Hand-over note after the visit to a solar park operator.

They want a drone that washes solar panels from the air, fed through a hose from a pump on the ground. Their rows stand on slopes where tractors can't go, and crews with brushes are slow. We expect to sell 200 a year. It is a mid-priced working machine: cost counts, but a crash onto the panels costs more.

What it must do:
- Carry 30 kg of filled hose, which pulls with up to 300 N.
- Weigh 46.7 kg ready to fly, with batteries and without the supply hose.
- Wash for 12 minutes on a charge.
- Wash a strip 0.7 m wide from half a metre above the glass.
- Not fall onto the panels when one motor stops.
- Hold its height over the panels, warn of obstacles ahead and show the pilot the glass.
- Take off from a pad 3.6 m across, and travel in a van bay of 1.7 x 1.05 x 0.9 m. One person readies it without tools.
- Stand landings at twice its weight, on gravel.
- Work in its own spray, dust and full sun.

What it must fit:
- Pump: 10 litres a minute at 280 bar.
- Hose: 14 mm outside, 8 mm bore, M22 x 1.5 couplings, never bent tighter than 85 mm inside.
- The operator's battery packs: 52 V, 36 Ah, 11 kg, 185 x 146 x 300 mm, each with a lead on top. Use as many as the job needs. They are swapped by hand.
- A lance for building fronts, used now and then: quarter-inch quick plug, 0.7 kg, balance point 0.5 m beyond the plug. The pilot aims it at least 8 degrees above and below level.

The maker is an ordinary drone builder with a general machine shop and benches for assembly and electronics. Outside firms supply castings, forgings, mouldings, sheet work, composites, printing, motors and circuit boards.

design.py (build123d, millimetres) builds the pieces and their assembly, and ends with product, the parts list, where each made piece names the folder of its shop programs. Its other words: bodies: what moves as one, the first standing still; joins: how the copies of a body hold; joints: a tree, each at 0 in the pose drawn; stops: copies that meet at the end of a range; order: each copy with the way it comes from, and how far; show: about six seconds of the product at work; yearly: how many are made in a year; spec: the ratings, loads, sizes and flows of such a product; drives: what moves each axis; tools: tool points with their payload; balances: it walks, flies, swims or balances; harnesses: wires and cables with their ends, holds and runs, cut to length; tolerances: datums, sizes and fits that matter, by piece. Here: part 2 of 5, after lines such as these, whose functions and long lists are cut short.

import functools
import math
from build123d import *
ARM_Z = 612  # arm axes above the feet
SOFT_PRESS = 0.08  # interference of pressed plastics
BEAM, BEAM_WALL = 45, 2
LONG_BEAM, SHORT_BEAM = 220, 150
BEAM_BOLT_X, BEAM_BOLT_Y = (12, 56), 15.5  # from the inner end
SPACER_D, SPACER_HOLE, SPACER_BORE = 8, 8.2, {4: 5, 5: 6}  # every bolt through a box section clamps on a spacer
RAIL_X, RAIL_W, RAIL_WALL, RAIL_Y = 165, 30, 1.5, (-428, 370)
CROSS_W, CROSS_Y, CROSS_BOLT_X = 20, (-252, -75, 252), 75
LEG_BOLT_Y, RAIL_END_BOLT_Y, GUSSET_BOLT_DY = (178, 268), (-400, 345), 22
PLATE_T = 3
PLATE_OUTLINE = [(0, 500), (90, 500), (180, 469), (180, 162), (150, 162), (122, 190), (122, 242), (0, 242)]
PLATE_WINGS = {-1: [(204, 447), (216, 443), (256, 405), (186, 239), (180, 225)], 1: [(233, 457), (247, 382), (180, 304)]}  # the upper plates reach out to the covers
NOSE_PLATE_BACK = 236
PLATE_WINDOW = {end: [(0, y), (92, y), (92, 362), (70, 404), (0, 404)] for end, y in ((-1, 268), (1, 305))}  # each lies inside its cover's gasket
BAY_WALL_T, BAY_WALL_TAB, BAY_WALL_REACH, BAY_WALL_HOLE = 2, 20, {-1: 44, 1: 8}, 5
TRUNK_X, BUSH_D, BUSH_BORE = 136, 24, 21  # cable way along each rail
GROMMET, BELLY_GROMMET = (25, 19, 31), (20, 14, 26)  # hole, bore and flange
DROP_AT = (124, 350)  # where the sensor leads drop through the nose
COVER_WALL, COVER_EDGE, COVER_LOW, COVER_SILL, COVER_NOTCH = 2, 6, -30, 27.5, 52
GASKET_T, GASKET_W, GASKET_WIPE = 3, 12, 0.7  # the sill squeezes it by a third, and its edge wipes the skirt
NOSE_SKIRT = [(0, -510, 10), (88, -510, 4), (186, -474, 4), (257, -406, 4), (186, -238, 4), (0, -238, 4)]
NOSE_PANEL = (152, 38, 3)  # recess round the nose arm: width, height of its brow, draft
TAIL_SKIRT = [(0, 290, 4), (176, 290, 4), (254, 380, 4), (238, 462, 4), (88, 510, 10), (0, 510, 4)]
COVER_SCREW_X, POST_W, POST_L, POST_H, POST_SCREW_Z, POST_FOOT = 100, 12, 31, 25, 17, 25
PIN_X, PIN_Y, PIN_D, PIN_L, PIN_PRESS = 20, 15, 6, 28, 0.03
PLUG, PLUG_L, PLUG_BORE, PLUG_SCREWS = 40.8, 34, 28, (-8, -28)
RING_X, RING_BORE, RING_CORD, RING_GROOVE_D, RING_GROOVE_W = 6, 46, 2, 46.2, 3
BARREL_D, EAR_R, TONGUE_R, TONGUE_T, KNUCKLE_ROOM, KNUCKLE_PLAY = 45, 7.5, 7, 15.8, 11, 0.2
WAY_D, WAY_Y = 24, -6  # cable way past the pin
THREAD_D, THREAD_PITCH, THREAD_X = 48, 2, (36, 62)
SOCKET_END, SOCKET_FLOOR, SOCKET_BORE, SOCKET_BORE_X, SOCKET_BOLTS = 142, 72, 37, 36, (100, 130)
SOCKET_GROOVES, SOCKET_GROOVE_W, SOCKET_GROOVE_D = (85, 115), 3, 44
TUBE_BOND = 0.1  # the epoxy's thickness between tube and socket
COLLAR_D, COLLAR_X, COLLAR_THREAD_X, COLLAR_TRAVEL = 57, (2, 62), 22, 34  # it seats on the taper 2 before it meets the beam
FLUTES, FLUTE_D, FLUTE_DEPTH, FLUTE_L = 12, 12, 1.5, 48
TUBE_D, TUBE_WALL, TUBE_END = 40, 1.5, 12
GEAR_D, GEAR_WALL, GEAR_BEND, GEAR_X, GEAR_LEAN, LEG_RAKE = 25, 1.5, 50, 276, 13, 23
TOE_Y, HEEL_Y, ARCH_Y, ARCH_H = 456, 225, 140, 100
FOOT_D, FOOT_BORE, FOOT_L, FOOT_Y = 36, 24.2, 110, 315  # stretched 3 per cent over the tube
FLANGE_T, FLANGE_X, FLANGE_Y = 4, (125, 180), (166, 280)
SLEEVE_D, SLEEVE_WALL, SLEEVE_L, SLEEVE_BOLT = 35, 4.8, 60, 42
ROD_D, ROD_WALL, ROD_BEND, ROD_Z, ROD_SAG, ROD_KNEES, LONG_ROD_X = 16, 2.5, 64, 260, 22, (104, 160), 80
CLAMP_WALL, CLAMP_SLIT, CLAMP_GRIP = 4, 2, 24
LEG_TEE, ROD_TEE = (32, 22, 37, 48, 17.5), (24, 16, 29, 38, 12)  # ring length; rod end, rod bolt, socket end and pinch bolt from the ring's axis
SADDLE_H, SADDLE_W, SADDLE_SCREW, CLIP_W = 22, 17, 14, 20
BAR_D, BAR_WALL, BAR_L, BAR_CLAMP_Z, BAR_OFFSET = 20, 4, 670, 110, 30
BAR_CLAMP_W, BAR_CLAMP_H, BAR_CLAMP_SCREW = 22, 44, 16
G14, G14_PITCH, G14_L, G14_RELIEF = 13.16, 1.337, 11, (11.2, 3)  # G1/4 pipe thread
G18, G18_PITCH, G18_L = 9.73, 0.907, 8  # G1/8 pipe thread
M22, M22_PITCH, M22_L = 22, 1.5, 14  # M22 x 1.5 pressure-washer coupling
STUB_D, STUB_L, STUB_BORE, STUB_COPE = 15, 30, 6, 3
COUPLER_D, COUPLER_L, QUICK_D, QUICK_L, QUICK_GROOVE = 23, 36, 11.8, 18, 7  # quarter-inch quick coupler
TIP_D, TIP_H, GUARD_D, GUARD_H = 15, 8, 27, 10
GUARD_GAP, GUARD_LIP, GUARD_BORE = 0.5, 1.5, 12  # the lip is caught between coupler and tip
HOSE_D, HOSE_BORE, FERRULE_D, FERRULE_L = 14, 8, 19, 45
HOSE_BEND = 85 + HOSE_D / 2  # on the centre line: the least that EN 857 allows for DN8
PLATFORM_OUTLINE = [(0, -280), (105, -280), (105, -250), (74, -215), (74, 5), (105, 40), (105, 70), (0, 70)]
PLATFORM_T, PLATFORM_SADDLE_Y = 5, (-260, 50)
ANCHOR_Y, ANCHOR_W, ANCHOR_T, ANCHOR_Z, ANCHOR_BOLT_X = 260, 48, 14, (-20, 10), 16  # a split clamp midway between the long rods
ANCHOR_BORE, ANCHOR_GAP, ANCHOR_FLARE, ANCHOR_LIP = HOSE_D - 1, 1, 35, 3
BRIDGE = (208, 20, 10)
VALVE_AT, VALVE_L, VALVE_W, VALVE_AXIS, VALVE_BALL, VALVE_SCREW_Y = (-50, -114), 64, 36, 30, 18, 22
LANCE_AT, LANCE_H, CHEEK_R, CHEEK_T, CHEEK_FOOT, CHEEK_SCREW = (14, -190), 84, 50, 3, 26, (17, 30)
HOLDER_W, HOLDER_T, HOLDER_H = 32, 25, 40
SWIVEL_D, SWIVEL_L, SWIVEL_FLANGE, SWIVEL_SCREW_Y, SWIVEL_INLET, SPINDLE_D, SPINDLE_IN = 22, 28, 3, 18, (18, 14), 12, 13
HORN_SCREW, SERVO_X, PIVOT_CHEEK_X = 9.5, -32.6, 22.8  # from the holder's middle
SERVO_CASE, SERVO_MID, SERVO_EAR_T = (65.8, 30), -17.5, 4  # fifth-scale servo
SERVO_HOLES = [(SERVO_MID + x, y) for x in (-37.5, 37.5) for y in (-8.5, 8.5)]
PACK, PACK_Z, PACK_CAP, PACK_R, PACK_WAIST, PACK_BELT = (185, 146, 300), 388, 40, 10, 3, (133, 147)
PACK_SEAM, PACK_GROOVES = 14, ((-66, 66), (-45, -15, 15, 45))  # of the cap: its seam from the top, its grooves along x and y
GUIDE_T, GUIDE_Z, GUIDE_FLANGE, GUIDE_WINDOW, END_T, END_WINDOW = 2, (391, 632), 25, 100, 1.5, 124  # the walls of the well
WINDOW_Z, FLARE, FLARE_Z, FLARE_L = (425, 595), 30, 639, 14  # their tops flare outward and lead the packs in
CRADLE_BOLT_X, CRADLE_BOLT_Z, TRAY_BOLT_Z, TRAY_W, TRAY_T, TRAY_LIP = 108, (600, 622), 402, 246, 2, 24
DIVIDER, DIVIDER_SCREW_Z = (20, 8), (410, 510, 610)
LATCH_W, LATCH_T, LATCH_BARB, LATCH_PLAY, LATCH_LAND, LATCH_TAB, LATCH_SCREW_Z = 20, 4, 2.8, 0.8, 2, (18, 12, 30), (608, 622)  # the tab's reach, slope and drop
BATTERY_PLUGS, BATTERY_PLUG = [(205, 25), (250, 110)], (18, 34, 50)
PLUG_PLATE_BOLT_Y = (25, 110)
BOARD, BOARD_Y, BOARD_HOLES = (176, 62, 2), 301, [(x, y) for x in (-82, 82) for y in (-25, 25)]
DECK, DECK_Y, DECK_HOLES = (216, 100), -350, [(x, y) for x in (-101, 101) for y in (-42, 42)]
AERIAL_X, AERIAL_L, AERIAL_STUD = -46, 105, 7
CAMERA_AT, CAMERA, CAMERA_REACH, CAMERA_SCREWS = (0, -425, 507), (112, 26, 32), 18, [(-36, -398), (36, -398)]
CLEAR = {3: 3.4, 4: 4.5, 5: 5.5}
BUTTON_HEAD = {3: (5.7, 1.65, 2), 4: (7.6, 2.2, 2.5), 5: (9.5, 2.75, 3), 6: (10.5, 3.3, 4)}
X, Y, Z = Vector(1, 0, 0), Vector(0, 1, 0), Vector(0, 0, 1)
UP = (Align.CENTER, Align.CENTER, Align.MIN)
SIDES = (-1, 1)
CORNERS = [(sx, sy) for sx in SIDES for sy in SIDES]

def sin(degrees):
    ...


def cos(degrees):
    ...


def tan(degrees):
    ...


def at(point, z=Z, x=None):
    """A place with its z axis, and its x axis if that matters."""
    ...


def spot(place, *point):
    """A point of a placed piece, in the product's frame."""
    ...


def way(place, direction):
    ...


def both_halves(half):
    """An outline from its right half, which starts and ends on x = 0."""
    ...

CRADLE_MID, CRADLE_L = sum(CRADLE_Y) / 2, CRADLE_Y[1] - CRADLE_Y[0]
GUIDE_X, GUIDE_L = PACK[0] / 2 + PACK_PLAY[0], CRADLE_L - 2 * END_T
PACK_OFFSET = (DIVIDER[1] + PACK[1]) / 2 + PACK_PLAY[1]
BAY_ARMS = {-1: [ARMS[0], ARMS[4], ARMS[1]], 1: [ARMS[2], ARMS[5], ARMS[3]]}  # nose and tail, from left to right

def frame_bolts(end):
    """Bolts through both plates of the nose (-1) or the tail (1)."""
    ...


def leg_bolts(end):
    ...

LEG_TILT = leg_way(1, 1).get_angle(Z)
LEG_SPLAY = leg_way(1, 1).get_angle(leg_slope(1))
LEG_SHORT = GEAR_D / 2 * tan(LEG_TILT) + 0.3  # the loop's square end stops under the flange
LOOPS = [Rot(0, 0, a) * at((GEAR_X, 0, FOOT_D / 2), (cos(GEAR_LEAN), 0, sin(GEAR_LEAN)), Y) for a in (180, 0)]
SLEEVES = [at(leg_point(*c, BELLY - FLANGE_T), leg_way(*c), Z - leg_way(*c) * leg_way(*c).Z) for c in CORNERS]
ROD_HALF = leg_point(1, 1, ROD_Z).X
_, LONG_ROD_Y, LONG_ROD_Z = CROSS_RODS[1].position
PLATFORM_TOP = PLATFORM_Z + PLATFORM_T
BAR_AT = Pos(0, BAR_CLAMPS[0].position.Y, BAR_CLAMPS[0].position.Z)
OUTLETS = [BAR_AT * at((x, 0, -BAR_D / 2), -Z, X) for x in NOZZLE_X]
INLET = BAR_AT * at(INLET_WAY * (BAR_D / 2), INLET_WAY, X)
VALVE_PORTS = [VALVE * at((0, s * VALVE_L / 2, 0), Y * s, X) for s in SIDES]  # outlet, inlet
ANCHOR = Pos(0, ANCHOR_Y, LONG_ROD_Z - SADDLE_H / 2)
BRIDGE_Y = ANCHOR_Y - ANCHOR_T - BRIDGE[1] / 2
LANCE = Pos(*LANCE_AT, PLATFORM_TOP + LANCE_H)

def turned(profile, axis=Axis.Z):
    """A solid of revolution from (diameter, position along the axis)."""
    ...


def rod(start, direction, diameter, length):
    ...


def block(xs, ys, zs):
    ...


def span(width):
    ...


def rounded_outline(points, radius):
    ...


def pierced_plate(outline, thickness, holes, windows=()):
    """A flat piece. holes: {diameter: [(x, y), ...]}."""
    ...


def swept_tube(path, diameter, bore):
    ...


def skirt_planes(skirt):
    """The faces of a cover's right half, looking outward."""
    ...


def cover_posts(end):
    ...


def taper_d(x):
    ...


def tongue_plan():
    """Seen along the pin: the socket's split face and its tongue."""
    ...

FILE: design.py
def ear_room():
    with BuildSketch() as room:
        with Locations((PIN_X + KNUCKLE_ROOM, PIN_Y - KNUCKLE_ROOM)):
            RectangleRounded(40, 40, 3.2, align=(Align.MAX, Align.MIN))
    return room.sketch


SOCKET_PROFILE = [(BARREL_D, PIN_X - TONGUE_R), (BARREL_D, THREAD_X[0]), (THREAD_D, THREAD_X[0] + 1.5), (THREAD_D, THREAD_X[1] - 1.5), (BARREL_D, THREAD_X[1]),
                  (BARREL_D, SOCKET_END - 0.8), (BARREL_D - 1.6, SOCKET_END)]
SOCKET_INSIDE = [(TUBE_D + 1.2, SOCKET_END), (TUBE_D + 2 * TUBE_BOND, SOCKET_END - 0.5), (TUBE_D + 2 * TUBE_BOND, SOCKET_FLOOR), (SOCKET_BORE, SOCKET_FLOOR), (SOCKET_BORE, SOCKET_BORE_X)]


def make_arm_socket():
    with BuildPart() as socket:
        add(turned([(0, PIN_X - TONGUE_R), *SOCKET_PROFILE, *SOCKET_INSIDE, (0, SOCKET_BORE_X)], Axis.X))
        extrude(tongue_plan(), amount=THREAD_D, both=True, mode=Mode.INTERSECT)
        for s in SIDES:
            with BuildSketch(Plane.XY.offset(s * TONGUE_T / 2)):
                add(ear_room())
            extrude(amount=s * BARREL_D, mode=Mode.SUBTRACT)
        add(rod((0, WAY_Y, 0), X, WAY_D, SOCKET_BORE_X), mode=Mode.SUBTRACT)
        add(rod((PIN_X, PIN_Y, -20), Z, PIN_D + 0.1, 40), mode=Mode.SUBTRACT)
        for x in SOCKET_GROOVES:
            with Locations(at(X * (x - SOCKET_GROOVE_W / 2), X)):
                add(washer(SOCKET_GROOVE_D, THREAD_D, SOCKET_GROOVE_W), mode=Mode.SUBTRACT)
        add([rod((x, -30, 0), Y, 5.2, 60) for x in SOCKET_BOLTS], mode=Mode.SUBTRACT)
    return socket.part


COLLAR_PROFILE = [(COLLAR_D - 1, COLLAR_X[0]), (COLLAR_D, COLLAR_X[0] + 0.5), (COLLAR_D, COLLAR_X[1] - 6), (COLLAR_D - 5, COLLAR_X[1])]
COLLAR_SEAT_X = COLLAR_X[0] + 1.5
COLLAR_MOUTH = [(taper_d(COLLAR_SEAT_X) + 1.2, COLLAR_X[0]), (taper_d(COLLAR_SEAT_X), COLLAR_SEAT_X), (taper_d(COLLAR_THREAD_X), COLLAR_THREAD_X)]


def make_collar():
    with BuildPart() as collar:
        add(turned([*COLLAR_PROFILE, (THREAD_D, COLLAR_X[1]), (THREAD_D, COLLAR_THREAD_X), *COLLAR_MOUTH[::-1]], Axis.X))
        with BuildSketch(Plane.YZ.offset(COLLAR_X[1])):
            with PolarLocations((COLLAR_D + FLUTE_D) / 2 - FLUTE_DEPTH, FLUTES):
                Circle(FLUTE_D / 2)
        extrude(amount=-FLUTE_L, mode=Mode.SUBTRACT)
    return collar.part


def make_hinge_pin():
    return turned([(0, 0), (PIN_D - 1.2, 0), (PIN_D, 0.6), (PIN_D, PIN_L - 0.6), (PIN_D - 1.2, PIN_L), (0, PIN_L)])


def make_collar_ring():
    with BuildPart() as ring:
        Torus((RING_BORE + RING_CORD) / 2, RING_CORD / 2)
    return ring.part


# Centre frame


def box_section(plane, width, height, wall, length):
    with BuildPart() as box:
        with BuildSketch(plane):
            RectangleRounded(width, height, wall + 0.5)
            RectangleRounded(width - 2 * wall, height - 2 * wall, 0.5, mode=Mode.SUBTRACT)
        extrude(amount=length)
    return box.part


def drilled(blank, holes):
    """holes: (mouth, direction, diameter, depth)."""
    with BuildPart() as part:
        add(blank)
        add([rod(*hole) for hole in holes], mode=Mode.SUBTRACT)
    return part.part


def spacer_holes(mouth, direction, d, depth):
    """A bolt's hole through a box section, opened up in the first wall for its spacer."""
    return [(mouth, direction, CLEAR[d], depth), (mouth, direction, SPACER_HOLE, 2 * BEAM_WALL)]


def spacer(bolt, length):
    return turned([(SPACER_BORE[bolt], 0), (SPACER_D, 0), (SPACER_D, length), (SPACER_BORE[bolt], length)])


def make_beam_spacer():
    return spacer(5, BEAM - BEAM_WALL)


def make_rail_spacer():
    return spacer(5, BEAM - RAIL_WALL)


def make_cradle_spacer():
    return spacer(4, CROSS_W - RAIL_WALL)


def beam_holes(length):
    top = BEAM / 2
    holes = [hole for x in BEAM_BOLT_X for s in SIDES for hole in spacer_holes((x - length, s * BEAM_BOLT_Y, top), -Z, 5, BEAM)]
    holes += [hole for x in PLUG_SCREWS for hole in (((x, top, 0), -Y, CLEAR[5], BEAM), ((x, 0, top), -Z, CLEAR[5], BEAM))]
    return holes + [((AERIAL_X, 0, -top), Z, 8.2, 2 * BEAM_WALL)] * (length == LONG_BEAM)


def beam(length):
    return drilled(box_section(Plane.YZ, BEAM, BEAM, BEAM_WALL, -length), beam_holes(length))


def make_long_beam():
    return beam(LONG_BEAM)


def make_short_beam():
    return beam(SHORT_BEAM)


RAIL_BOLT_Y = (*RAIL_END_BOLT_Y, *PLUG_PLATE_BOLT_Y, *[s * y for s in SIDES for y in LEG_BOLT_Y], *[CROSS_Y[1] + s * GUSSET_BOLT_DY for s in SIDES])
RAIL_HOLES = [hole for y in RAIL_BOLT_Y for hole in spacer_holes((0, y, BEAM / 2), -Z, 5, BEAM)]
CROSS_L = 2 * RAIL_X - RAIL_W
CROSS_HOLES = [hole for s in SIDES for hole in (*spacer_holes((s * CROSS_BOLT_X, 0, BEAM / 2), -Z, 5, BEAM), ((s * TRUNK_X, CROSS_W / 2, 0), -Y, BUSH_D, CROSS_W),
                                                *[h for z in CRADLE_BOLT_Z for h in spacer_holes((s * CRADLE_BOLT_X, -CROSS_W / 2, z - ARM_Z), Y, 4, CROSS_W)])]


def make_side_rail():
    return drilled(box_section(Plane.XZ.offset(-RAIL_Y[1]), RAIL_W, BEAM, RAIL_WALL, RAIL_Y[1] - RAIL_Y[0]), RAIL_HOLES)


def make_cross_member():
    return drilled(box_section(Plane.YZ.offset(-CROSS_L / 2), CROSS_W, BEAM, RAIL_WALL, CROSS_L), CROSS_HOLES)


BUSH_NECK, BUSH_BARB, BUSH_GRIP = BUSH_D - 0.1, BUSH_D + 0.8, CROSS_W + 0.3
BUSH_PROFILE = [(BUSH_D + 3, -2), (BUSH_D + 3, 0), (BUSH_NECK, 0), (BUSH_NECK, BUSH_GRIP), (BUSH_BARB, BUSH_GRIP), (BUSH_BARB, BUSH_GRIP + 0.5), (BUSH_D - 1, BUSH_GRIP + 2.5)]


def make_cable_bush():
    return turned([(BUSH_BORE, -2), *BUSH_PROFILE, (BUSH_BORE, BUSH_PROFILE[-1][1])])


def plate_outline(end, upper):
    half = [*PLATE_OUTLINE[:3], *PLATE_WINGS[end] * upper, *PLATE_OUTLINE[3:]]
    if upper and end < 0:
        half[-2:] = [(x, NOSE_PLATE_BACK) for x, _ in half[-2:]]
    return rounded_outline([(x, end * y) for x, y in both_halves(half)], 4)


def frame_plate(end, upper):
    posts = cover_posts(end)[2:] if upper else cover_posts(end)[:2]
    holes = {CLEAR[5]: frame_bolts(end) + leg_bolts(end), CLEAR[4]: [tuple(spot(p, -POST_FOOT, 0, 0))[:2] for p in posts]}
    if not upper:
        holes[CLEAR[3]] = [(x, end * BOARD_Y + y) for x, y in BOARD_HOLES]
    if end < 0:
        holes[(GROMMET if upper else BELLY_GROMMET)[0]] = [(s * DROP_AT[0], -DROP_AT[1]) for s in SIDES]
        if upper:
            holes[CLEAR[3]] = [(x, DECK_Y + y) for x, y in DECK_HOLES]
        else:
            holes[CLEAR[4]] += CAMERA_SCREWS
    windows = [rounded_outline([(x, end * y) for x, y in both_halves(PLATE_WINDOW[end])], 10)] if upper else []
    if upper and end > 0:
        with BuildSketch() as notches:  # round the heads of the fork screws
            with Locations(*[Pos(0, 0, -ARM_Z) * arm.root * Pos(x, 0, 0) for arm in BAY_ARMS[end][::2] for x in PLUG_SCREWS]):
                Circle(BUTTON_HEAD[5][0] / 2 + 0.5)
        windows.append(notches.sketch)
    return pierced_plate(plate_outline(end, upper), PLATE_T, holes, windows)


def make_nose_lower_plate():
    return frame_plate(-1, False)


def make_nose_upper_plate():
    return frame_plate(-1, True)


def make_tail_lower_plate():
    return frame_plate(1, False)


def make_tail_upper_plate():
    return frame_plate(1, True)


def sill_outline(end, inset):
    """A cover's outline at the height of its sill, inset from the outer skin."""
    with BuildPart() as plan:
        add(block((0, 300), sorted((end * 200, end * 560)), (COVER_SILL, COVER_SILL + 1)))
        for plane in skirt_planes(NOSE_SKIRT if end < 0 else TAIL_SKIRT):
            split(bisect_by=plane.offset(-inset), keep=Keep.BOTTOM)
    corners = sorted({(round(s * v.X, 2), round(v.Y, 2)) for v in plan.vertices().group_by(Axis.Z)[0] if v.X > 1 for s in SIDES}, key=lambda p: math.atan2(p[1] - end * 380, p[0]))
    return rounded_outline(corners, COVER_EDGE - COVER_WALL)


def cover_gasket(end):  # self-adhesive closed-cell foam
    width, brow, _ = NOSE_PANEL
    panel_y = abs(NOSE_SKIRT[0][1]) - brow * tan(NOSE_SKIRT[0][2]) - GASKET_WIPE
    with BuildPart() as gasket:
        with BuildSketch():
            add(sill_outline(end, -GASKET_T))
            add(plate_outline(end, True), mode=Mode.INTERSECT)
            add(sill_outline(end, COVER_WALL - GASKET_WIPE))
            add(sill_outline(end, GASKET_W), mode=Mode.SUBTRACT)
            with Locations((0, end * (panel_y + 5))):
                RectangleRounded(width - 2 * COVER_EDGE, 10, 1, mode=Mode.SUBTRACT)
            with Locations(*frame_bolts(end)):
                Circle(BUTTON_HEAD[5][0] / 2 + 1, mode=Mode.SUBTRACT)
            with Locations(*[tuple(spot(post, -POST_L / 2, 0, 0))[:2] for post in cover_posts(end)[2:]]):
                RectangleRounded(POST_W + 1, POST_L + 3, 1, mode=Mode.SUBTRACT)
        extrude(amount=GASKET_T)
    return gasket.part


def make_nose_gasket():
    return cover_gasket(-1)


def make_tail_gasket():
    return cover_gasket(1)


def bay_wall_line(end):
    """From the flank of the right beam across to the flank of the middle one."""
    _, middle, right = BAY_ARMS[end]
    return [*[spot(right.root, x - right.beam, end * BEAM / 2, -ARM_Z) for x in (BAY_WALL_TAB, 0)],
            *[spot(middle.root, x + BAY_WALL_REACH[end] - middle.beam, -end * BEAM / 2, -ARM_Z) for x in (0, BAY_WALL_TAB)]]


TAIL_WALL_HOLE = sum(bay_wall_line(1)[1:3], Vector()) / 2


def bay_wall(end):  # closes the bay between two beams
    with BuildPart() as wall:
        with BuildSketch():
            with BuildLine():
                Polyline(*bay_wall_line(end))
                offset(amount=BAY_WALL_T, side=Side.RIGHT if end > 0 else Side.LEFT)
            make_face()
        extrude(amount=BEAM / 2, both=True)
        if end > 0:  # for the tail light's lead at one side, and as a breather at the other
            add(rod(TAIL_WALL_HOLE - Y * 5, Y, BAY_WALL_HOLE, 10), mode=Mode.SUBTRACT)
    return wall.part


def make_nose_wall():
    return bay_wall(-1)


def make_tail_wall():
    return bay_wall(1)


GUSSET_BOLTS = [(CROSS_BOLT_X, 0), (RAIL_X, -GUSSET_BOLT_DY), (RAIL_X, GUSSET_BOLT_DY)]


def make_gusset():
    half = [(CROSS_BOLT_X - 10, 9.5), (125, 9.5), (RAIL_X - RAIL_W / 2, GUSSET_BOLT_DY + 10), (RAIL_X + RAIL_W / 2, GUSSET_BOLT_DY + 10)]
    return pierced_plate(rounded_outline([*half, *[(x, -y) for x, y in reversed(half)]], 5), PLATE_T, {CLEAR[5]: GUSSET_BOLTS})


# Landing gear


def loop_corners():
    """The gear loop's centre line in its own plane, from one leg's top to the other."""
    top = (LOOPS[1].inverse() * SLEEVES[3] * Pos(0, 0, -LEG_SHORT)).position
    half = [(ARCH_Y, ARCH_H), (HEEL_Y, 0), (TOE_Y, 0), (top.X, top.Y)]
    return [*[(-u, v) for u, v in reversed(half)], *half]


def loop_holes():
    sleeves = [LOOPS[1].inverse() * place for place in SLEEVES[2:]]
    return [(spot(place, 0, GEAR_D / 2, -SLEEVE_BOLT), way(place, -Y), CLEAR[5], GEAR_D + 1) for place in sleeves]


def bent_tube(corners, radius, diameter, wall):
    with BuildLine() as path:
        FilletPolyline(*corners, radius=radius)
    return swept_tube(path.wire(), diameter, diameter - 2 * wall)


def make_gear_loop():
    return drilled(bent_tube(loop_corners(), GEAR_BEND, GEAR_D, GEAR_WALL), loop_holes())


def make_foot_sleeve():
    return turned([(FOOT_BORE, 0), (FOOT_D, 0), (FOOT_D, FOOT_L), (FOOT_BORE, FOOT_L)])


SLEEVE_HOLES = [((0, SLEEVE_D / 2, -SLEEVE_BOLT), -Y, CLEAR[5], SLEEVE_D + 1)]


def make_leg_sleeve():
    with BuildPart() as sleeve:
        Cylinder(SLEEVE_D / 2, 2 * SLEEVE_L)
        Cylinder(SLEEVE_D / 2 - SLEEVE_WALL, 2 * SLEEVE_L, mode=Mode.SUBTRACT)
        split(bisect_by=Plane(origin=(0, 0, 0), z_dir=(sin(LEG_TILT), 0, cos(LEG_TILT))), keep=Keep.BOTTOM)
    return drilled(sleeve.part, SLEEVE_HOLES)


def make_leg_flange():
    (x0, x1), (y0, y1) = FLANGE_X, FLANGE_Y
    outline = rounded_outline([(x0, y0 + 20), (x1 - RAIL_W, y0), (x1, y0), (x1, y1), (x1 - RAIL_W, y1), (x0, y1 - 45)], 6)
    return pierced_plate(outline, FLANGE_T, {CLEAR[5]: [(RAIL_X, y) for y in LEG_BOLT_Y]})


CROSS_ROD_CORNERS = [(s * x, y) for s in SIDES for x, y in [(ROD_KNEES[0], 0), (ROD_KNEES[1], ROD_SAG), (ROD_HALF - LEG_TEE[1], ROD_SAG)][::s]]
CROSS_ROD_HOLES = [((s * (ROD_HALF - LEG_TEE[2]), ROD_SAG, ROD_D / 2), -Z, CLEAR[4], ROD_D + 1) for s in SIDES]
LONG_ROD_L = 2 * (LONG_ROD_Y - ROD_TEE[1])
LONG_ROD_HOLES = [((0, s * (LONG_ROD_Y - ROD_TEE[2]), ROD_D / 2), -Z, CLEAR[4], ROD_D + 1) for s in SIDES]


def make_cross_rod():
    return drilled(bent_tube(CROSS_ROD_CORNERS, ROD_BEND, ROD_D, ROD_WALL), CROSS_ROD_HOLES)


def make_long_rod():
    start = (0, -LONG_ROD_L / 2, 0)
    return drilled(rod(start, Y, ROD_D, LONG_ROD_L), [(start, Y, ROD_D - 2 * ROD_WALL, LONG_ROD_L), *LONG_ROD_HOLES])


def tee(bore, lean, sizes):
    """A slit ring with a rod socket; one bolt pinches the ring, the other passes through the rod."""
    length, rod_end, bolt, end, pinch = sizes
    axis = Vector(sin(lean), 0, cos(lean))
    with BuildPart() as part:
        add(rod(-axis * length / 2, axis, bore + 2 * CLAMP_WALL, length))
        add(rod((0, 0, 0), X, ROD_D + 6, end))
        add([rod((x, -CLAMP_GRIP / 2, 0), Y, 11, CLAMP_GRIP) for x in (pinch, bolt)])
        add(block((0, end), span(CLAMP_SLIT), span(2 * length)), mode=Mode.SUBTRACT)
        for hole in (rod(-axis * length, axis, bore, 2 * length), rod((rod_end, 0, 0), X, ROD_D + 0.4, end), *[rod((x, -CLAMP_GRIP, 0), Y, CLEAR[4], 2 * CLAMP_GRIP) for x in (pinch, bolt)]):
            add(hole, mode=Mode.SUBTRACT)
    return part.part


def make_leg_tee():
    return tee(GEAR_D, LEG_SPLAY, LEG_TEE)


def make_rod_tee():
    return tee(ROD_D, 0, ROD_TEE)


def saddle_section():
    with BuildSketch() as section:
        Circle(SADDLE_H / 2)
        Rectangle(SADDLE_SCREW + 5, SADDLE_H, align=(Align.MIN, Align.CENTER))
        Circle(ROD_D / 2, mode=Mode.SUBTRACT)
    return section.sketch


def saddle(width):
    with BuildPart() as part:
        with BuildSketch(Plane.XZ):
            add(saddle_section())
        extrude(amount=width / 2, both=True)
        add(block((0, 2 * SADDLE_SCREW), span(width), span(CLAMP_SLIT)), mode=Mode.SUBTRACT)
        with Locations((SADDLE_SCREW, 0, 0)):
            Hole(CLEAR[4] / 2)
    return part.part


def make_saddle():
    return saddle(SADDLE_W)


def make_radar_clip():  # a saddle in nylon, which springs open over the cross rod's knees
    return saddle(CLIP_W)


def leg_ring(side):
    """The leg's axis in a bar clamp."""
    return Pos(0, BAR_OFFSET, 0) * Rot(0, -side * LEG_SPLAY, 0)


BAR_PINCH_Y, BAR_CAP_T = GEAR_D / 2 + 9, 14


def bar_clamp(side):
    length = LEG_TEE[0]
    with BuildPart() as clamp:
        add(block(span(BAR_CLAMP_W), (CLAMP_SLIT / 2, BAR_OFFSET - 8), span(BAR_CLAMP_H)))
        fillet(clamp.edges().filter_by(Axis.Y), 5)
        with Locations(leg_ring(side)):
            Cylinder(GEAR_D / 2 + CLAMP_WALL, length)
            Box(14, BAR_PINCH_Y + 6, 16, align=(Align.CENTER, Align.MIN, Align.CENTER))
            Cylinder(GEAR_D / 2, 3 * length, mode=Mode.SUBTRACT)
            Box(CLAMP_SLIT, length, 2 * length, align=(Align.CENTER, Align.MIN, Align.CENTER), mode=Mode.SUBTRACT)
            add(rod((-10, BAR_PINCH_Y, 0), X, CLEAR[4], 20), mode=Mode.SUBTRACT)
        add(rod((-BAR_CLAMP_W, 0, 0), X, BAR_D, 2 * BAR_CLAMP_W), mode=Mode.SUBTRACT)
        add([rod((0, 0, s * BAR_CLAMP_SCREW), Y, 5, 10) for s in SIDES], mode=Mode.SUBTRACT)  # for M4 heat-set inserts
    return clamp.part


def make_bar_clamp_left():
    return bar_clamp(-1)


def make_bar_clamp_right():
    return bar_clamp(1)


def make_bar_cap():
    with BuildPart() as cap:
        add(block(span(BAR_CLAMP_W), (-BAR_CAP_T, -CLAMP_SLIT / 2), span(BAR_CLAMP_H)))
        fillet(cap.edges().filter_by(Axis.Y), 5)
    return drilled(cap.part, [((-BAR_CLAMP_W, 0, 0), X, BAR_D, 2 * BAR_CLAMP_W), *[((0, 0, s * BAR_CLAMP_SCREW), -Y, CLEAR[4], BAR_CAP_T) for s in SIDES]])


# Water


BAR_HOLES = [(p.position - BAR_AT.position, way(p, -Z), STUB_BORE, BAR_D / 2 - 2) for p in (*OUTLETS, INLET)]


def make_spray_bar():
    start = (-BAR_L / 2, 0, 0)
    return drilled(rod(start, X, BAR_D, BAR_L), [(start, X, BAR_D - 2 * BAR_WALL, BAR_L), *BAR_HOLES])


BAR_PLUG_PROFILE = [(BAR_D, -3), (BAR_D, 0), (BAR_D - 2 * BAR_WALL - 0.3, 0), (BAR_D - 2 * BAR_WALL - 0.3, 3.5), (BAR_D - 2 * BAR_WALL - 1.3, 4)]


def make_bar_plug():
    return turned([(0, -3), *BAR_PLUG_PROFILE, (0, 4)])


def pipe_thread(shoulder, direction=1):
    """A male G1/4 end with its relief."""
    return [(d, shoulder + direction * z) for d, z in ((G14_RELIEF[0], 0), G14_RELIEF, (G14, G14_RELIEF[1]), (G14, G14_L - 1), (G14 - 2, G14_L))]


STUB_PROFILE = [(STUB_D, -STUB_COPE), (STUB_D, STUB_L), *pipe_thread(STUB_L)]


def make_bar_stub():  # coped to sit on the bar all round; a pin through its bore locates it for welding
    blank = turned([(STUB_BORE, -STUB_COPE), *STUB_PROFILE, (STUB_BORE, STUB_L + G14_L)])
    return drilled(blank, [((-STUB_D, 0, -BAR_D / 2), X, BAR_D, 2 * STUB_D)])


def make_quick_coupler():
    balls, floor, bore = COUPLER_L - QUICK_GROOVE, COUPLER_L - QUICK_L, QUICK_D
    return turned([(G14, 0), (19, 0), (19, 12), (COUPLER_D, 13), (COUPLER_D, 19), (21, 20), (21, 26), (COUPLER_D, 27), (COUPLER_D, 33), (18, 34), (18, COUPLER_L),
                   (bore, COUPLER_L), (bore, balls + 1.4), (bore - 0.8, balls + 0.9), (bore - 0.8, balls - 1.4), (bore, balls - 1.4), (bore, floor), (6, floor), (6, G14_L + 1), (G14, G14_L + 1)])


NOZZLE_PROFILE = [(QUICK_D - 2, -QUICK_L), (QUICK_D, 2 - QUICK_L), (QUICK_D, GUARD_GAP + GUARD_LIP), (TIP_D, GUARD_GAP + GUARD_LIP), (TIP_D, TIP_H - 0.5), (TIP_D - 1, TIP_H)]
NOZZLE_BORE, NOZZLE_FLOOR, NOZZLE_THROAT, NOZZLE_SLOT = 4, 2, 2, 1.5
NOZZLE_BITE = 0.32  # the vee cuts so far into the throat's blind cone: a lens of 1.1 x 0.3, for 2 litres a minute; a flow check sets the depth, to 5 per cent of the flow
NOZZLE_APEX = TIP_H - NOZZLE_SLOT + NOZZLE_BITE


def make_nozzle():
    with BuildPart() as nozzle:
        add(turned([(NOZZLE_BORE, -QUICK_L), *NOZZLE_PROFILE, (0, TIP_H), (0, NOZZLE_APEX), (NOZZLE_THROAT, NOZZLE_APEX - NOZZLE_THROAT / 2 / tan(59)),
                    (NOZZLE_THROAT, NOZZLE_FLOOR + (NOZZLE_BORE - NOZZLE_THROAT) / 2 / tan(59)), (NOZZLE_BORE, NOZZLE_FLOOR)]))
        add(turned([(d, z - QUICK_GROOVE) for d, z in ((QUICK_D - 2, -1.5), (TIP_D, -1.5), (TIP_D, 1.5), (QUICK_D - 2, 1.5))]), mode=Mode.SUBTRACT)
        with BuildSketch(Plane.YZ):  # the vee that spreads the fan
            Polygon((0, TIP_H - NOZZLE_SLOT), (NOZZLE_SLOT * tan(30), TIP_H), (-NOZZLE_SLOT * tan(30), TIP_H), align=None)
        extrude(amount=TIP_D, both=True, mode=Mode.SUBTRACT)
    return nozzle.part


GUARD_PROFILE = [(GUARD_D, 0), (GUARD_D, 6), (GUARD_D - 5, GUARD_H)]


def make_nozzle_guard():
    return turned([(GUARD_BORE, 0), *GUARD_PROFILE, (TIP_D - SOFT_PRESS, GUARD_H), (TIP_D - SOFT_PRESS, GUARD_LIP), (GUARD_BORE, GUARD_LIP)])


def make_valve_body():
    with BuildPart() as valve:
        add(block(span(VALVE_W), span(VALVE_L), (-VALVE_AXIS, 20)))
        with BuildSketch(Plane.XY.offset(20)):  # geared actuator
            RectangleRounded(48, VALVE_L, 8)
        extrude(amount=70)
        add(rod((0, -VALVE_L / 2 - M22_L, 0), Y, M22, VALVE_L + 2 * M22_L))
        add(rod((0, -VALVE_L, 0), Y, HOSE_BORE, 2 * VALVE_L), mode=Mode.SUBTRACT)
        Sphere(VALVE_BALL / 2 + 0.02, mode=Mode.SUBTRACT)
        add(rod((0, 0, 0), Z, 7.04, 30.02), mode=Mode.SUBTRACT)
        add([rod((0, s * VALVE_SCREW_Y, -VALVE_AXIS), Z, 4, 12) for s in SIDES], mode=Mode.SUBTRACT)
    return valve.part


def make_valve_ball():
    with BuildPart() as ball:
        Sphere(VALVE_BALL / 2)
        add(rod((0, 0, 0), Z, 7, 30))
        add(rod((0, -VALVE_BALL, 0), Y, HOSE_BORE, 2 * VALVE_BALL), mode=Mode.SUBTRACT)
    return ball.part


M22_NUT_L, QUICK_NECK, HOSE_GRIP = 36, 2, 30
QUICK_PLUG = [(QUICK_D - 2, -QUICK_L), (QUICK_D, 2 - QUICK_L), *[(d, z - QUICK_GROOVE) for d, z in ((QUICK_D, -1.5), (QUICK_D - 2, -1.5), (QUICK_D - 2, 1.5), (QUICK_D, 1.5))]]  # from its tip to the coupler's face
FERRULES = [VALVE_PORTS[0] * Pos(0, 0, M22_NUT_L), INLET * Pos(0, 0, STUB_L + COUPLER_L + QUICK_NECK), VALVE_PORTS[1] * Pos(0, 0, M22_NUT_L)]
LINK_HOSE_WAY, LINK_HOSE_LEADS = [(-69, -396, 334), (-254, -349, 174), (-130, -202, 145)], (33, 80)
SUPPLY_HOSE_LEAD, SUPPLY_HOSE_ARCH, HOSE_TRAIL = 36, 145, 26  # it arches slack from the valve into the anchor, and trails to the right below
UNDER_ANCHOR = spot(ANCHOR, 0, 0, ANCHOR_Z[0] - HOSE_BEND * tan(HOSE_TRAIL / 2))
SUPPLY_HOSE_WAY = [spot(ANCHOR, 0, 0, SUPPLY_HOSE_ARCH), UNDER_ANCHOR, UNDER_ANCHOR + Vector(sin(HOSE_TRAIL), 0, -cos(HOSE_TRAIL)) * 200]


def ferrule(start):
    floor = FERRULE_L - HOSE_GRIP
    return turned([(d, start + z) for d, z in ((HOSE_BORE, 0), (14, 0), (14, 6), (FERRULE_D, 8), (FERRULE_D, FERRULE_L), (HOSE_D, FERRULE_L), (HOSE_D, floor), (HOSE_BORE, floor))])


def make_valve_hose_end():
    with BuildPart() as end:
        add(turned([(M22, 0), (28, 0), (28, 20), (25, 22), (22, 22), (22, M22_NUT_L), (HOSE_BORE, M22_NUT_L), (HOSE_BORE, M22_L), (M22, M22_L)]))
        add(ferrule(M22_NUT_L))
    return end.part


def make_bar_hose_end():  # a quick plug, so that the hose moves to the lance without a tool
    with BuildPart() as end:
        add(turned([(STUB_BORE, -QUICK_L), *QUICK_PLUG, (QUICK_D, QUICK_NECK), (STUB_BORE, QUICK_NECK)]))
        add(ferrule(QUICK_NECK))
    return end.part


def out_of(place, *reaches):
    """Points on a hose that leaves a ferrule straight."""
    return [spot(place, 0, 0, FERRULE_L + z) for z in (-HOSE_GRIP, *reaches)]


def hose(corners):
    return bent_tube([tuple(corner) for corner in corners], HOSE_BEND, HOSE_D, (HOSE_D - HOSE_BORE) / 2)


def make_link_hose():
    return hose([*out_of(FERRULES[0], LINK_HOSE_LEADS[0]), *LINK_HOSE_WAY, *out_of(FERRULES[1], LINK_HOSE_LEADS[1])[::-1]])


def make_supply_hose():  # its first half metre: it goes on to the pump on the ground
    return hose([*out_of(FERRULES[2], SUPPLY_HOSE_LEAD), *SUPPLY_HOSE_WAY])


# Platform and lance mount

CHEEKS = [Pos(LANCE_AT[0] + SERVO_X + SERVO_EAR_T + CHEEK_T, LANCE_AT[1], PLATFORM_TOP) * Rot(0, 0, 180), Pos(LANCE_AT[0] + PIVOT_CHEEK_X, LANCE_AT[1], PLATFORM_TOP)]
CHEEK_BOLTS = [tuple(spot(cheek, CHEEK_SCREW[0], s * CHEEK_SCREW[1], 0))[:2] for cheek in CHEEKS for s in SIDES]
VALVE_BOLTS = [(VALVE_AT[0], VALVE_AT[1] + s * VALVE_SCREW_Y) for s in SIDES]
PLATFORM_BOLTS = [(s * (LONG_ROD_X + SADDLE_SCREW), y) for s in SIDES for y in PLATFORM_SADDLE_Y]
SERVO = LANCE * at((SERVO_X, 0, 0), X, Y)


def make_platform():
    window = rounded_outline([(-15, -120), (52, -120), (52, -15), (-15, -15)], 15)
    holes = {CLEAR[4]: CHEEK_BOLTS + VALVE_BOLTS + PLATFORM_BOLTS}
    return pierced_plate(rounded_outline(both_halves(PLATFORM_OUTLINE), 8), PLATFORM_T, holes, [window])


BRIDGE_HOLES = [((s * x, 0, 0), -Z, CLEAR[d], BRIDGE[2]) for x, d in ((LONG_ROD_X + SADDLE_SCREW, 4), (ANCHOR_BOLT_X, 5)) for s in SIDES]
ANCHOR_SCREW_Z = sum(ANCHOR_Z) / 2


def make_anchor_bridge():  # shares the hose's pull between both long rods, near their rear ends
    return drilled(block(span(BRIDGE[0]), span(BRIDGE[1]), (-BRIDGE[2], 0)), BRIDGE_HOLES)


def anchor_jaw(side):
    """Half of the hose clamp, with half of the bell mouth that keeps the hose from kinking under it."""
    low, high = ANCHOR_Z
    mouth = (ANCHOR_BORE / 2 + (HOSE_BEND - HOSE_D / 2) * (1 - cos(ANCHOR_FLARE)), low - (HOSE_BEND - HOSE_D / 2) * sin(ANCHOR_FLARE))
    rim = (mouth[0] + ANCHOR_LIP, mouth[1] + ANCHOR_LIP)
    with BuildPart() as jaw:
        with BuildSketch(Plane.XZ):
            with BuildLine():
                flare = TangentArc((ANCHOR_BORE / 2, low), mouth, tangent=(0, -1))
                TangentArc(mouth, rim, tangent=flare % 1)
                Polyline(rim, (ANCHOR_T - 0.5, (low + mouth[1]) / 2), (ANCHOR_T - 0.5, low), (ANCHOR_BORE / 2, low))
            make_face()
        revolve(axis=Axis.Z)
        add(block(span(ANCHOR_W), span(2 * ANCHOR_T), ANCHOR_Z))
        add(turned([(0, low), (ANCHOR_BORE, low), (ANCHOR_BORE, high - 3), (HOSE_D + 2, high), (0, high)]), mode=Mode.SUBTRACT)
        split(bisect_by=Plane(origin=Y * side * ANCHOR_GAP / 2, z_dir=Y * side))
    return jaw.part


def make_hose_anchor():  # grips the hose, so that no pull reaches the valve
    with BuildPart() as anchor:
        add(anchor_jaw(-1))
        add(block(span(ANCHOR_W), (-ANCHOR_T - BRIDGE[1], -ANCHOR_T), (0, ANCHOR_Z[1])))
    return drilled(anchor.part, [hole for s in SIDES for hole in (((s * ANCHOR_BOLT_X, BRIDGE_Y - ANCHOR_Y, 0), Z, CLEAR[5], ANCHOR_Z[1]),
                                                                  ((s * ANCHOR_BOLT_X, 0, ANCHOR_SCREW_Z), -Y, 6, ANCHOR_T))])  # for M5 heat-set inserts


def make_anchor_cap():  # two wing screws free the hose without a tool
    return drilled(anchor_jaw(1), [((s * ANCHOR_BOLT_X, 0, ANCHOR_SCREW_Z), Y, CLEAR[5], ANCHOR_T) for s in SIDES])


def angle_bracket(upright, width, foot, thickness, radius, foot_holes):
    """Bent sheet: the upright (a sketch in y and z) stands on x = 0, and the foot lies on z = 0 toward +x."""
    bend = radius + thickness
    with BuildPart() as bracket:
        with BuildSketch(Plane.YZ):
            add(upright)
        extrude(amount=thickness)
        split(bisect_by=Plane.XY.offset(bend))
        with BuildSketch(Plane.XZ):
            with Locations((bend, bend)):
                Circle(bend)
                Circle(radius, mode=Mode.SUBTRACT)
            Rectangle(bend, bend, align=Align.MIN, mode=Mode.INTERSECT)
            with Locations((bend, 0)):
                Rectangle(foot - bend, thickness, align=Align.MIN)
        extrude(amount=width / 2, both=True)
        add([rod((*p, 0), Z, CLEAR[4], thickness) for p in foot_holes], mode=Mode.SUBTRACT)
    return bracket.part


CHEEK_W, CHEEK_BEND = 80, 4
CHEEK_HOLES = [(CHEEK_SCREW[0], s * CHEEK_SCREW[1]) for s in SIDES]


def cheek_face(servo):
    with BuildSketch() as face:
        Rectangle(CHEEK_W, LANCE_H, align=(Align.CENTER, Align.MIN))
        with Locations((0, LANCE_H)):
            Circle(CHEEK_R)
            with Locations((0, 30), (0, -40)):
                SlotOverall(44, 18, mode=Mode.SUBTRACT)
            if servo:
                with Locations((-SERVO_MID, 0)):
                    RectangleRounded(SERVO_CASE[0] + 24, SERVO_CASE[1] + 12, 8)
                    Rectangle(SERVO_CASE[0] + 0.5, SERVO_CASE[1] + 0.5, mode=Mode.SUBTRACT)
    return face.sketch


SERVO_CHEEK_HOLES = [((0, -x, LANCE_H + y), X, CLEAR[4], CHEEK_T) for x, y in SERVO_HOLES]
PIVOT_CHEEK_BORE = [((0, 0, LANCE_H), X, SPINDLE_D + 1, CHEEK_T)]
PIVOT_CHEEK_TAPS = [((0, s * SWIVEL_SCREW_Y, LANCE_H), X, 4, CHEEK_T) for s in SIDES]


def make_servo_cheek():
    return drilled(angle_bracket(cheek_face(True), CHEEK_W, CHEEK_FOOT, CHEEK_T, CHEEK_BEND, CHEEK_HOLES), SERVO_CHEEK_HOLES)


def make_pivot_cheek():
    return drilled(angle_bracket(cheek_face(False), CHEEK_W, CHEEK_FOOT, CHEEK_T, CHEEK_BEND, CHEEK_HOLES), PIVOT_CHEEK_BORE + PIVOT_CHEEK_TAPS)


HORN_HOLES = [((HOLDER_W / 2, s * HORN_SCREW, 0), -X, CLEAR[3], HOLDER_W) for s in SIDES]
HOLDER_WAYS = [((0, 0, HOLDER_H / 2), -Z, STUB_BORE, (HOLDER_H + STUB_BORE) / 2), ((HOLDER_W / 2, 0, 0), -X, 5, HOLDER_W / 2)]
HOLDER_PORTS = [((0, 0, HOLDER_H / 2), -Z, G14, G14_PITCH, 11.8, G14_L + 2), ((HOLDER_W / 2, 0, 0), -X, G18, G18_PITCH, 8.8, G18_L + 2)]  # mouth, way, thread, pitch, drill, depth

def make_lance_holder():  # the water comes in along the tilt axis, so no hose swings with it
    with BuildPart() as holder:
        add(drilled(block(span(HOLDER_W), span(HOLDER_T), span(HOLDER_H)), [*HOLDER_WAYS, *HORN_HOLES]))
        for mouth, direction, d, pitch, core, depth in HOLDER_PORTS:
            floor = depth + 2 * pitch
            with Locations(at(mouth, direction)):
                add(turned([(0, 0), (d, 0), (d, depth), (core, depth), (core, floor), (0, floor + core / 2 / tan(59))]), mode=Mode.SUBTRACT)
    return holder.part


LANCE_COLLAR = HOLDER_H / 2 + 6
SWIVEL = LANCE * Pos(PIVOT_CHEEK_X + CHEEK_T, 0, 0)
SPINDLE_X = HOLDER_W / 2 - PIVOT_CHEEK_X - CHEEK_T


def hexagon(flats, height):
    with BuildPart() as part:
        with BuildSketch():
            RegularPolygon(flats / 2, 6, major_radius=False)
        extrude(amount=height)
    return part.part


def make_lance_nipple():
    height = LANCE_COLLAR - HOLDER_H / 2
    with BuildPart() as nipple:
        add([hexagon(17, height), rod((0, 0, -G14_L), Z, G14, height + 2 * G14_L)])
        Hole(STUB_BORE / 2)
    return nipple.part


def make_swivel_body():  # for facades, the link hose moves from the spray bar to this inlet and the lance plugs into the holder
    x, z = SWIVEL_INLET
    with BuildPart() as body:
        with BuildSketch(Plane.YZ):
            SlotCenterToCenter(2 * SWIVEL_SCREW_Y, 12)
        extrude(amount=SWIVEL_FLANGE)
        add([rod((0, 0, 0), X, SWIVEL_D, SWIVEL_L), rod((x, 0, 0), Z, STUB_D, z), rod((x, 0, z), Z, G14, G14_L)])
    return drilled(body.part, [((0, 0, 0), X, SPINDLE_D + 0.04, SPINDLE_IN + 0.02), ((0, 0, 0), X, 5, x), ((x, 0, -4), Z, STUB_BORE, 2 * SWIVEL_D),
                               *[((0, s * SWIVEL_SCREW_Y, 0), X, CLEAR[4], SWIVEL_FLANGE) for s in SIDES]])


def make_swivel_spindle():
    with BuildPart() as spindle:
        add(turned([(5, SPINDLE_X - G18_L), (G18, SPINDLE_X - G18_L), (G18, SPINDLE_X), (SPINDLE_D, SPINDLE_X), (SPINDLE_D, SPINDLE_IN), (5, SPINDLE_IN)], Axis.X))
        add([block((SPINDLE_X + 1.5, -CHEEK_T), sorted((s * 5, s * SPINDLE_D)), span(SPINDLE_D)) for s in SIDES], mode=Mode.SUBTRACT)  # spanner flats
    return spindle.part


def make_swivel_cap():
    return turned([(0, -QUICK_L), *QUICK_PLUG, (QUICK_D, 0), (17, 0), (17, 4), (15, 5), (0, 5)])


def make_servo_case():
    with BuildPart() as case:
        with BuildSketch(Plane.XY.offset(-38)):
            with Locations((SERVO_MID, 0)):
                RectangleRounded(*SERVO_CASE, 1)
        extrude(amount=48)
        with BuildSketch():
            with Locations((SERVO_MID, 0)):
                RectangleRounded(84, SERVO_CASE[1], 1.6)
            with Locations(*SERVO_HOLES):
                Circle(2.2, mode=Mode.SUBTRACT)
        extrude(amount=SERVO_EAR_T)
        add(rod((0, 0, 10), Z, 13, 1.6))
        add(rod((0, 0, 3.6), Z, 6, 8), mode=Mode.SUBTRACT)
    return case.part


def make_servo_horn():
    top = -SERVO_X - HOLDER_W / 2
    horn = turned([(0, 3.6), (5.9, 3.6), (5.9, 12), (9, 12), (9, top - 3), (25, top - 3), (25, top), (0, top)])
    return drilled(horn, [((s * HORN_SCREW, 0, top), -Z, 3, 3) for s in SIDES])


# Battery cradle


TRAY_L = CRADLE_L + 2 * TRAY_T
TRAY_FLOOR = (TRAY_W - 4 * TRAY_T, TRAY_L - 4 * TRAY_T)
TRAY_RELIEF = 2
TRAY_HOLES = [((sx * CRADLE_BOLT_X, sy * TRAY_L / 2, TRAY_BOLT_Z - PACK_Z + TRAY_T), Y * -sy, CLEAR[4], TRAY_T) for sx, sy in CORNERS]
DIVIDER_X = GUIDE_X - DIVIDER[0] / 2


def tray_windows():
    with BuildSketch() as windows:
        with GridLocations(108, 164, 2, 2):
            RectangleRounded(86, 84, 15)
    return windows.sketch


def make_cradle_tray():
    with BuildPart() as tray:
        Box(*TRAY_FLOOR, TRAY_T, align=UP)
        for plane, width, length in ((Plane.XZ, TRAY_W, TRAY_FLOOR[1]), (Plane.YZ, TRAY_L, TRAY_FLOOR[0])):
            with BuildSketch(plane):
                with Locations((0, TRAY_LIP)):
                    RectangleRounded(width, 2 * TRAY_LIP, 2 * TRAY_T)
                    RectangleRounded(width - 2 * TRAY_T, 2 * (TRAY_LIP - TRAY_T), TRAY_T, mode=Mode.SUBTRACT)
                Rectangle(width, 2 * TRAY_LIP, mode=Mode.INTERSECT)
            extrude(amount=length / 2 - TRAY_RELIEF, both=True)
        extrude(tray_windows(), amount=TRAY_T, mode=Mode.SUBTRACT)
        add([rod((s * DIVIDER_X, 0, 0), Z, CLEAR[3], TRAY_T) for s in SIDES], mode=Mode.SUBTRACT)
    return drilled(tray.part, TRAY_HOLES)


def flared_top(thickness, width):
    """The top of a wall that stands on x = 0, bent toward +x."""
    axis = Axis((2 * thickness, 0, FLARE_Z), Y)
    with BuildPart() as top:
        add(block((0, thickness), span(width), (GUIDE_Z[1], FLARE_Z)))
        edge = top.faces().sort_by(Axis.Z)[-1]
        revolve(edge, axis, FLARE)
        extrude(edge.rotate(axis, FLARE), amount=FLARE_L)
    return top.part


def wall_windows(width, middles):
    with BuildSketch() as windows:
        with Locations(*[(y, sum(WINDOW_Z) / 2) for y in middles]):
            RectangleRounded(width, WINDOW_Z[1] - WINDOW_Z[0], 15)
    return windows.sketch


GUIDE_LIP = GUIDE_L - 4 * GUIDE_T - 2 * TRAY_RELIEF
GUIDE_HOLES = [((CRADLE_BOLT_X, s * GUIDE_L / 2, z), Y * -s, CLEAR[4], GUIDE_T) for s in SIDES for z in (TRAY_BOLT_Z, *CRADLE_BOLT_Z)]
LATCH_HOLES = [((GUIDE_X, s * PACK_OFFSET, z), X, CLEAR[3], GUIDE_T) for s in (1, -1) for z in LATCH_SCREW_Z]
COUNTERSINK = 6.8  # for ISO 10642 M3


def make_cradle_guide():  # a side of the well: the packs' bands slide on its stiles all the way down
    with BuildPart() as guide:
        with BuildSketch(Plane.XY.offset(GUIDE_Z[0])):
            with Locations((GUIDE_X + GUIDE_FLANGE, 0)):
                RectangleRounded(2 * GUIDE_FLANGE, GUIDE_L, 2 * GUIDE_T)
                RectangleRounded(2 * (GUIDE_FLANGE - GUIDE_T), GUIDE_L - 2 * GUIDE_T, GUIDE_T, mode=Mode.SUBTRACT)
                Rectangle(GUIDE_FLANGE, GUIDE_L, align=(Align.MAX, Align.CENTER), mode=Mode.INTERSECT)
        extrude(amount=GUIDE_Z[1] - GUIDE_Z[0])
        with Locations((GUIDE_X, 0, 0)):
            add(flared_top(GUIDE_T, GUIDE_LIP))
        with BuildSketch(Plane.YZ.offset(GUIDE_X)):
            add(wall_windows(GUIDE_WINDOW, span(2 * PACK_OFFSET)))
            with Locations(*[(0, z) for z in DIVIDER_SCREW_Z]):
                Circle(CLEAR[3] / 2)
        extrude(amount=GUIDE_T, mode=Mode.SUBTRACT)
        with Locations(*[at(mouth, X) for mouth, *_ in LATCH_HOLES]):
            Cone(COUNTERSINK / 2, 0, COUNTERSINK / 2, align=UP, mode=Mode.SUBTRACT)
    return drilled(guide.part, GUIDE_HOLES + LATCH_HOLES)


def end_wall_face():
    half = GUIDE_X + GUIDE_FLANGE
    with BuildSketch() as face:
        with Locations((0, sum(GUIDE_Z) / 2)):
            RectangleRounded(2 * half, GUIDE_Z[1] - GUIDE_Z[0], 3)
        add([wall_windows(END_WINDOW, [0]), wall_windows(2 * (GUIDE_FLANGE - 3 * GUIDE_T), span(2 * half))], mode=Mode.SUBTRACT)
        with Locations(*[(s * CRADLE_BOLT_X, z) for s in SIDES for z in (TRAY_BOLT_Z, *CRADLE_BOLT_Z)]):
            Circle(CLEAR[4] / 2, mode=Mode.SUBTRACT)
    return face.sketch


def make_cradle_end():  # an end of the well, which carries the packs' belts past the cross member
    with BuildPart() as wall:
        with BuildSketch(Plane.YZ):
            add(end_wall_face())
        extrude(amount=END_T)
        add(flared_top(END_T, END_WINDOW))
    return wall.part


DIVIDER_PILOTS = [*[((GUIDE_X, 0, z), -X, 2.3, 10) for z in DIVIDER_SCREW_Z], ((DIVIDER_X, 0, PACK_Z), Z, 2.3, 10)]


def make_pack_slide():  # stands between the packs from the tray up, with a pointed top
    depth, half = DIVIDER[0], DIVIDER[1] / 2
    eaves = GUIDE_Z[1] - half / tan(FLARE)
    with BuildPart() as slide:
        with BuildSketch(Plane.YZ.offset(GUIDE_X - depth)):
            Polygon((-half, PACK_Z), (half, PACK_Z), (half, eaves), (0, GUIDE_Z[1]), (-half, eaves), align=None)
        extrude(amount=depth)
    return drilled(slide.part, DIVIDER_PILOTS)


LATCH_BOLT_HOLES = [((GUIDE_X + GUIDE_T + LATCH_T, 0, z), -X, CLEAR[3], LATCH_T) for z in LATCH_SCREW_Z]


def make_pack_latch():  # snaps over the pack's belt; a finger behind the tab draws it back with 6 N, and the other hand lifts the pack
    tip, face, back, z = PACK[0] / 2 - LATCH_BARB, GUIDE_X + GUIDE_T, GUIDE_X + GUIDE_T + LATCH_T, PACK_Z + PACK_BELT[1] + LATCH_PLAY
    reach, slope, drop = LATCH_TAB
    hollows = [(back - 1, z), (face + reach, z - slope), (back, z + LATCH_T + 1), (face, z + LATCH_LAND + (face - tip) / tan(FLARE))]
    with BuildPart() as latch:
        with BuildSketch(Plane.XZ) as side:
            Polygon((tip, z), *hollows[:2], (face + reach, z - drop), (back + reach, z - drop), (back + reach, z - slope + 2), hollows[2],
                    (back, GUIDE_Z[1]), (face, GUIDE_Z[1]), hollows[3], (tip, z + LATCH_LAND), align=None)
            fillet([side.vertices().sort_by_distance((*p, 0))[0] for p in hollows], 5.5)
        extrude(amount=LATCH_W / 2, both=True)
    return drilled(latch.part, LATCH_BOLT_HOLES)


PACK_LEAD = at((PACK[0] / 2 - 16, 0, PACK[2] - 6), (sin(30), 0, cos(30)))


def make_battery():
    width, depth, height = PACK
    with BuildPart() as pack:
        for z0, z1, waist in ((0, height, 2 * PACK_WAIST), (0, PACK_CAP, 0), (*PACK_BELT, 0), (height - PACK_CAP, height, 0)):
            with BuildSketch(Plane.XY.offset(z0)):
                RectangleRounded(width - waist, depth - waist, PACK_R)
            extrude(amount=z1 - z0)
        with BuildSketch(Plane.XY.offset(PACK_CAP)):  # ramp that passes the latch on the way out
            RectangleRounded(width, depth, PACK_R)
        extrude(amount=8, taper=30)
        fillet(pack.edges().group_by(Axis.Z)[-1], 4)
        with BuildSketch(Plane.XY.offset(height - PACK_SEAM)):  # the lid's seam
            RectangleRounded(width + 2, depth + 2, PACK_R + 1)
            RectangleRounded(width - 2, depth - 2, PACK_R - 1, mode=Mode.SUBTRACT)
        extrude(amount=1.5, mode=Mode.SUBTRACT)
        with Locations(*[(*p, height - PACK_CAP) for s in SIDES for p in (*[(x, s * depth / 2) for x in PACK_GROOVES[0]], *[(s * width / 2, y) for y in PACK_GROOVES[1]])]):
            Box(4, 4, PACK_CAP - PACK_SEAM, align=UP, mode=Mode.SUBTRACT)
        with Locations((-8, 0, height)):
            with GridLocations(116, 0, 2, 1):  # handle lugs
                Box(22, 34, 6, align=UP)
            with Locations((0, -40)):  # charge gauge
                Box(70, 24, 2, mode=Mode.SUBTRACT)
        with BuildSketch(Plane((-8, 0, height + 6), X, -Y)):  # carrying strap
            with Locations((0, -32)):
                Circle(68)
                Circle(66, mode=Mode.SUBTRACT)
            Rectangle(140, 80, align=(Align.CENTER, Align.MIN), mode=Mode.INTERSECT)
        extrude(amount=10, both=True)
        with Locations(PACK_LEAD):
            Cylinder(10, 18, align=UP)
    return pack.part


SOCKET_SCREW_Y = BATTERY_PLUG[1] / 2 + 6


def make_plug_plate():
    (x0, y0), (x1, y1) = BATTERY_PLUGS
    inner = RAIL_X - RAIL_W / 2
    outline = rounded_outline([(inner, y0 - 32), (x0 + 16, y0 - 32), (x0 + 16, y0 + 40), (x1 + 16, y1 - 32), (x1 + 16, y1 + 32), (inner, y1 + 32)], 5)
    with BuildSketch() as windows:
        with Locations(*BATTERY_PLUGS):
            RectangleRounded(BATTERY_PLUG[0] + 0.4, BATTERY_PLUG[1] + 0.4, 5)
    holes = {CLEAR[5]: [(RAIL_X, y) for y in PLUG_PLATE_BOLT_Y], CLEAR[3]: [(x, y + s * SOCKET_SCREW_Y) for x, y in BATTERY_PLUGS for s in SIDES]}
    return pierced_plate(outline, PLATE_T, holes, [windows.sketch])


SOCKET_UP, SOCKET_DOWN = 18, 22
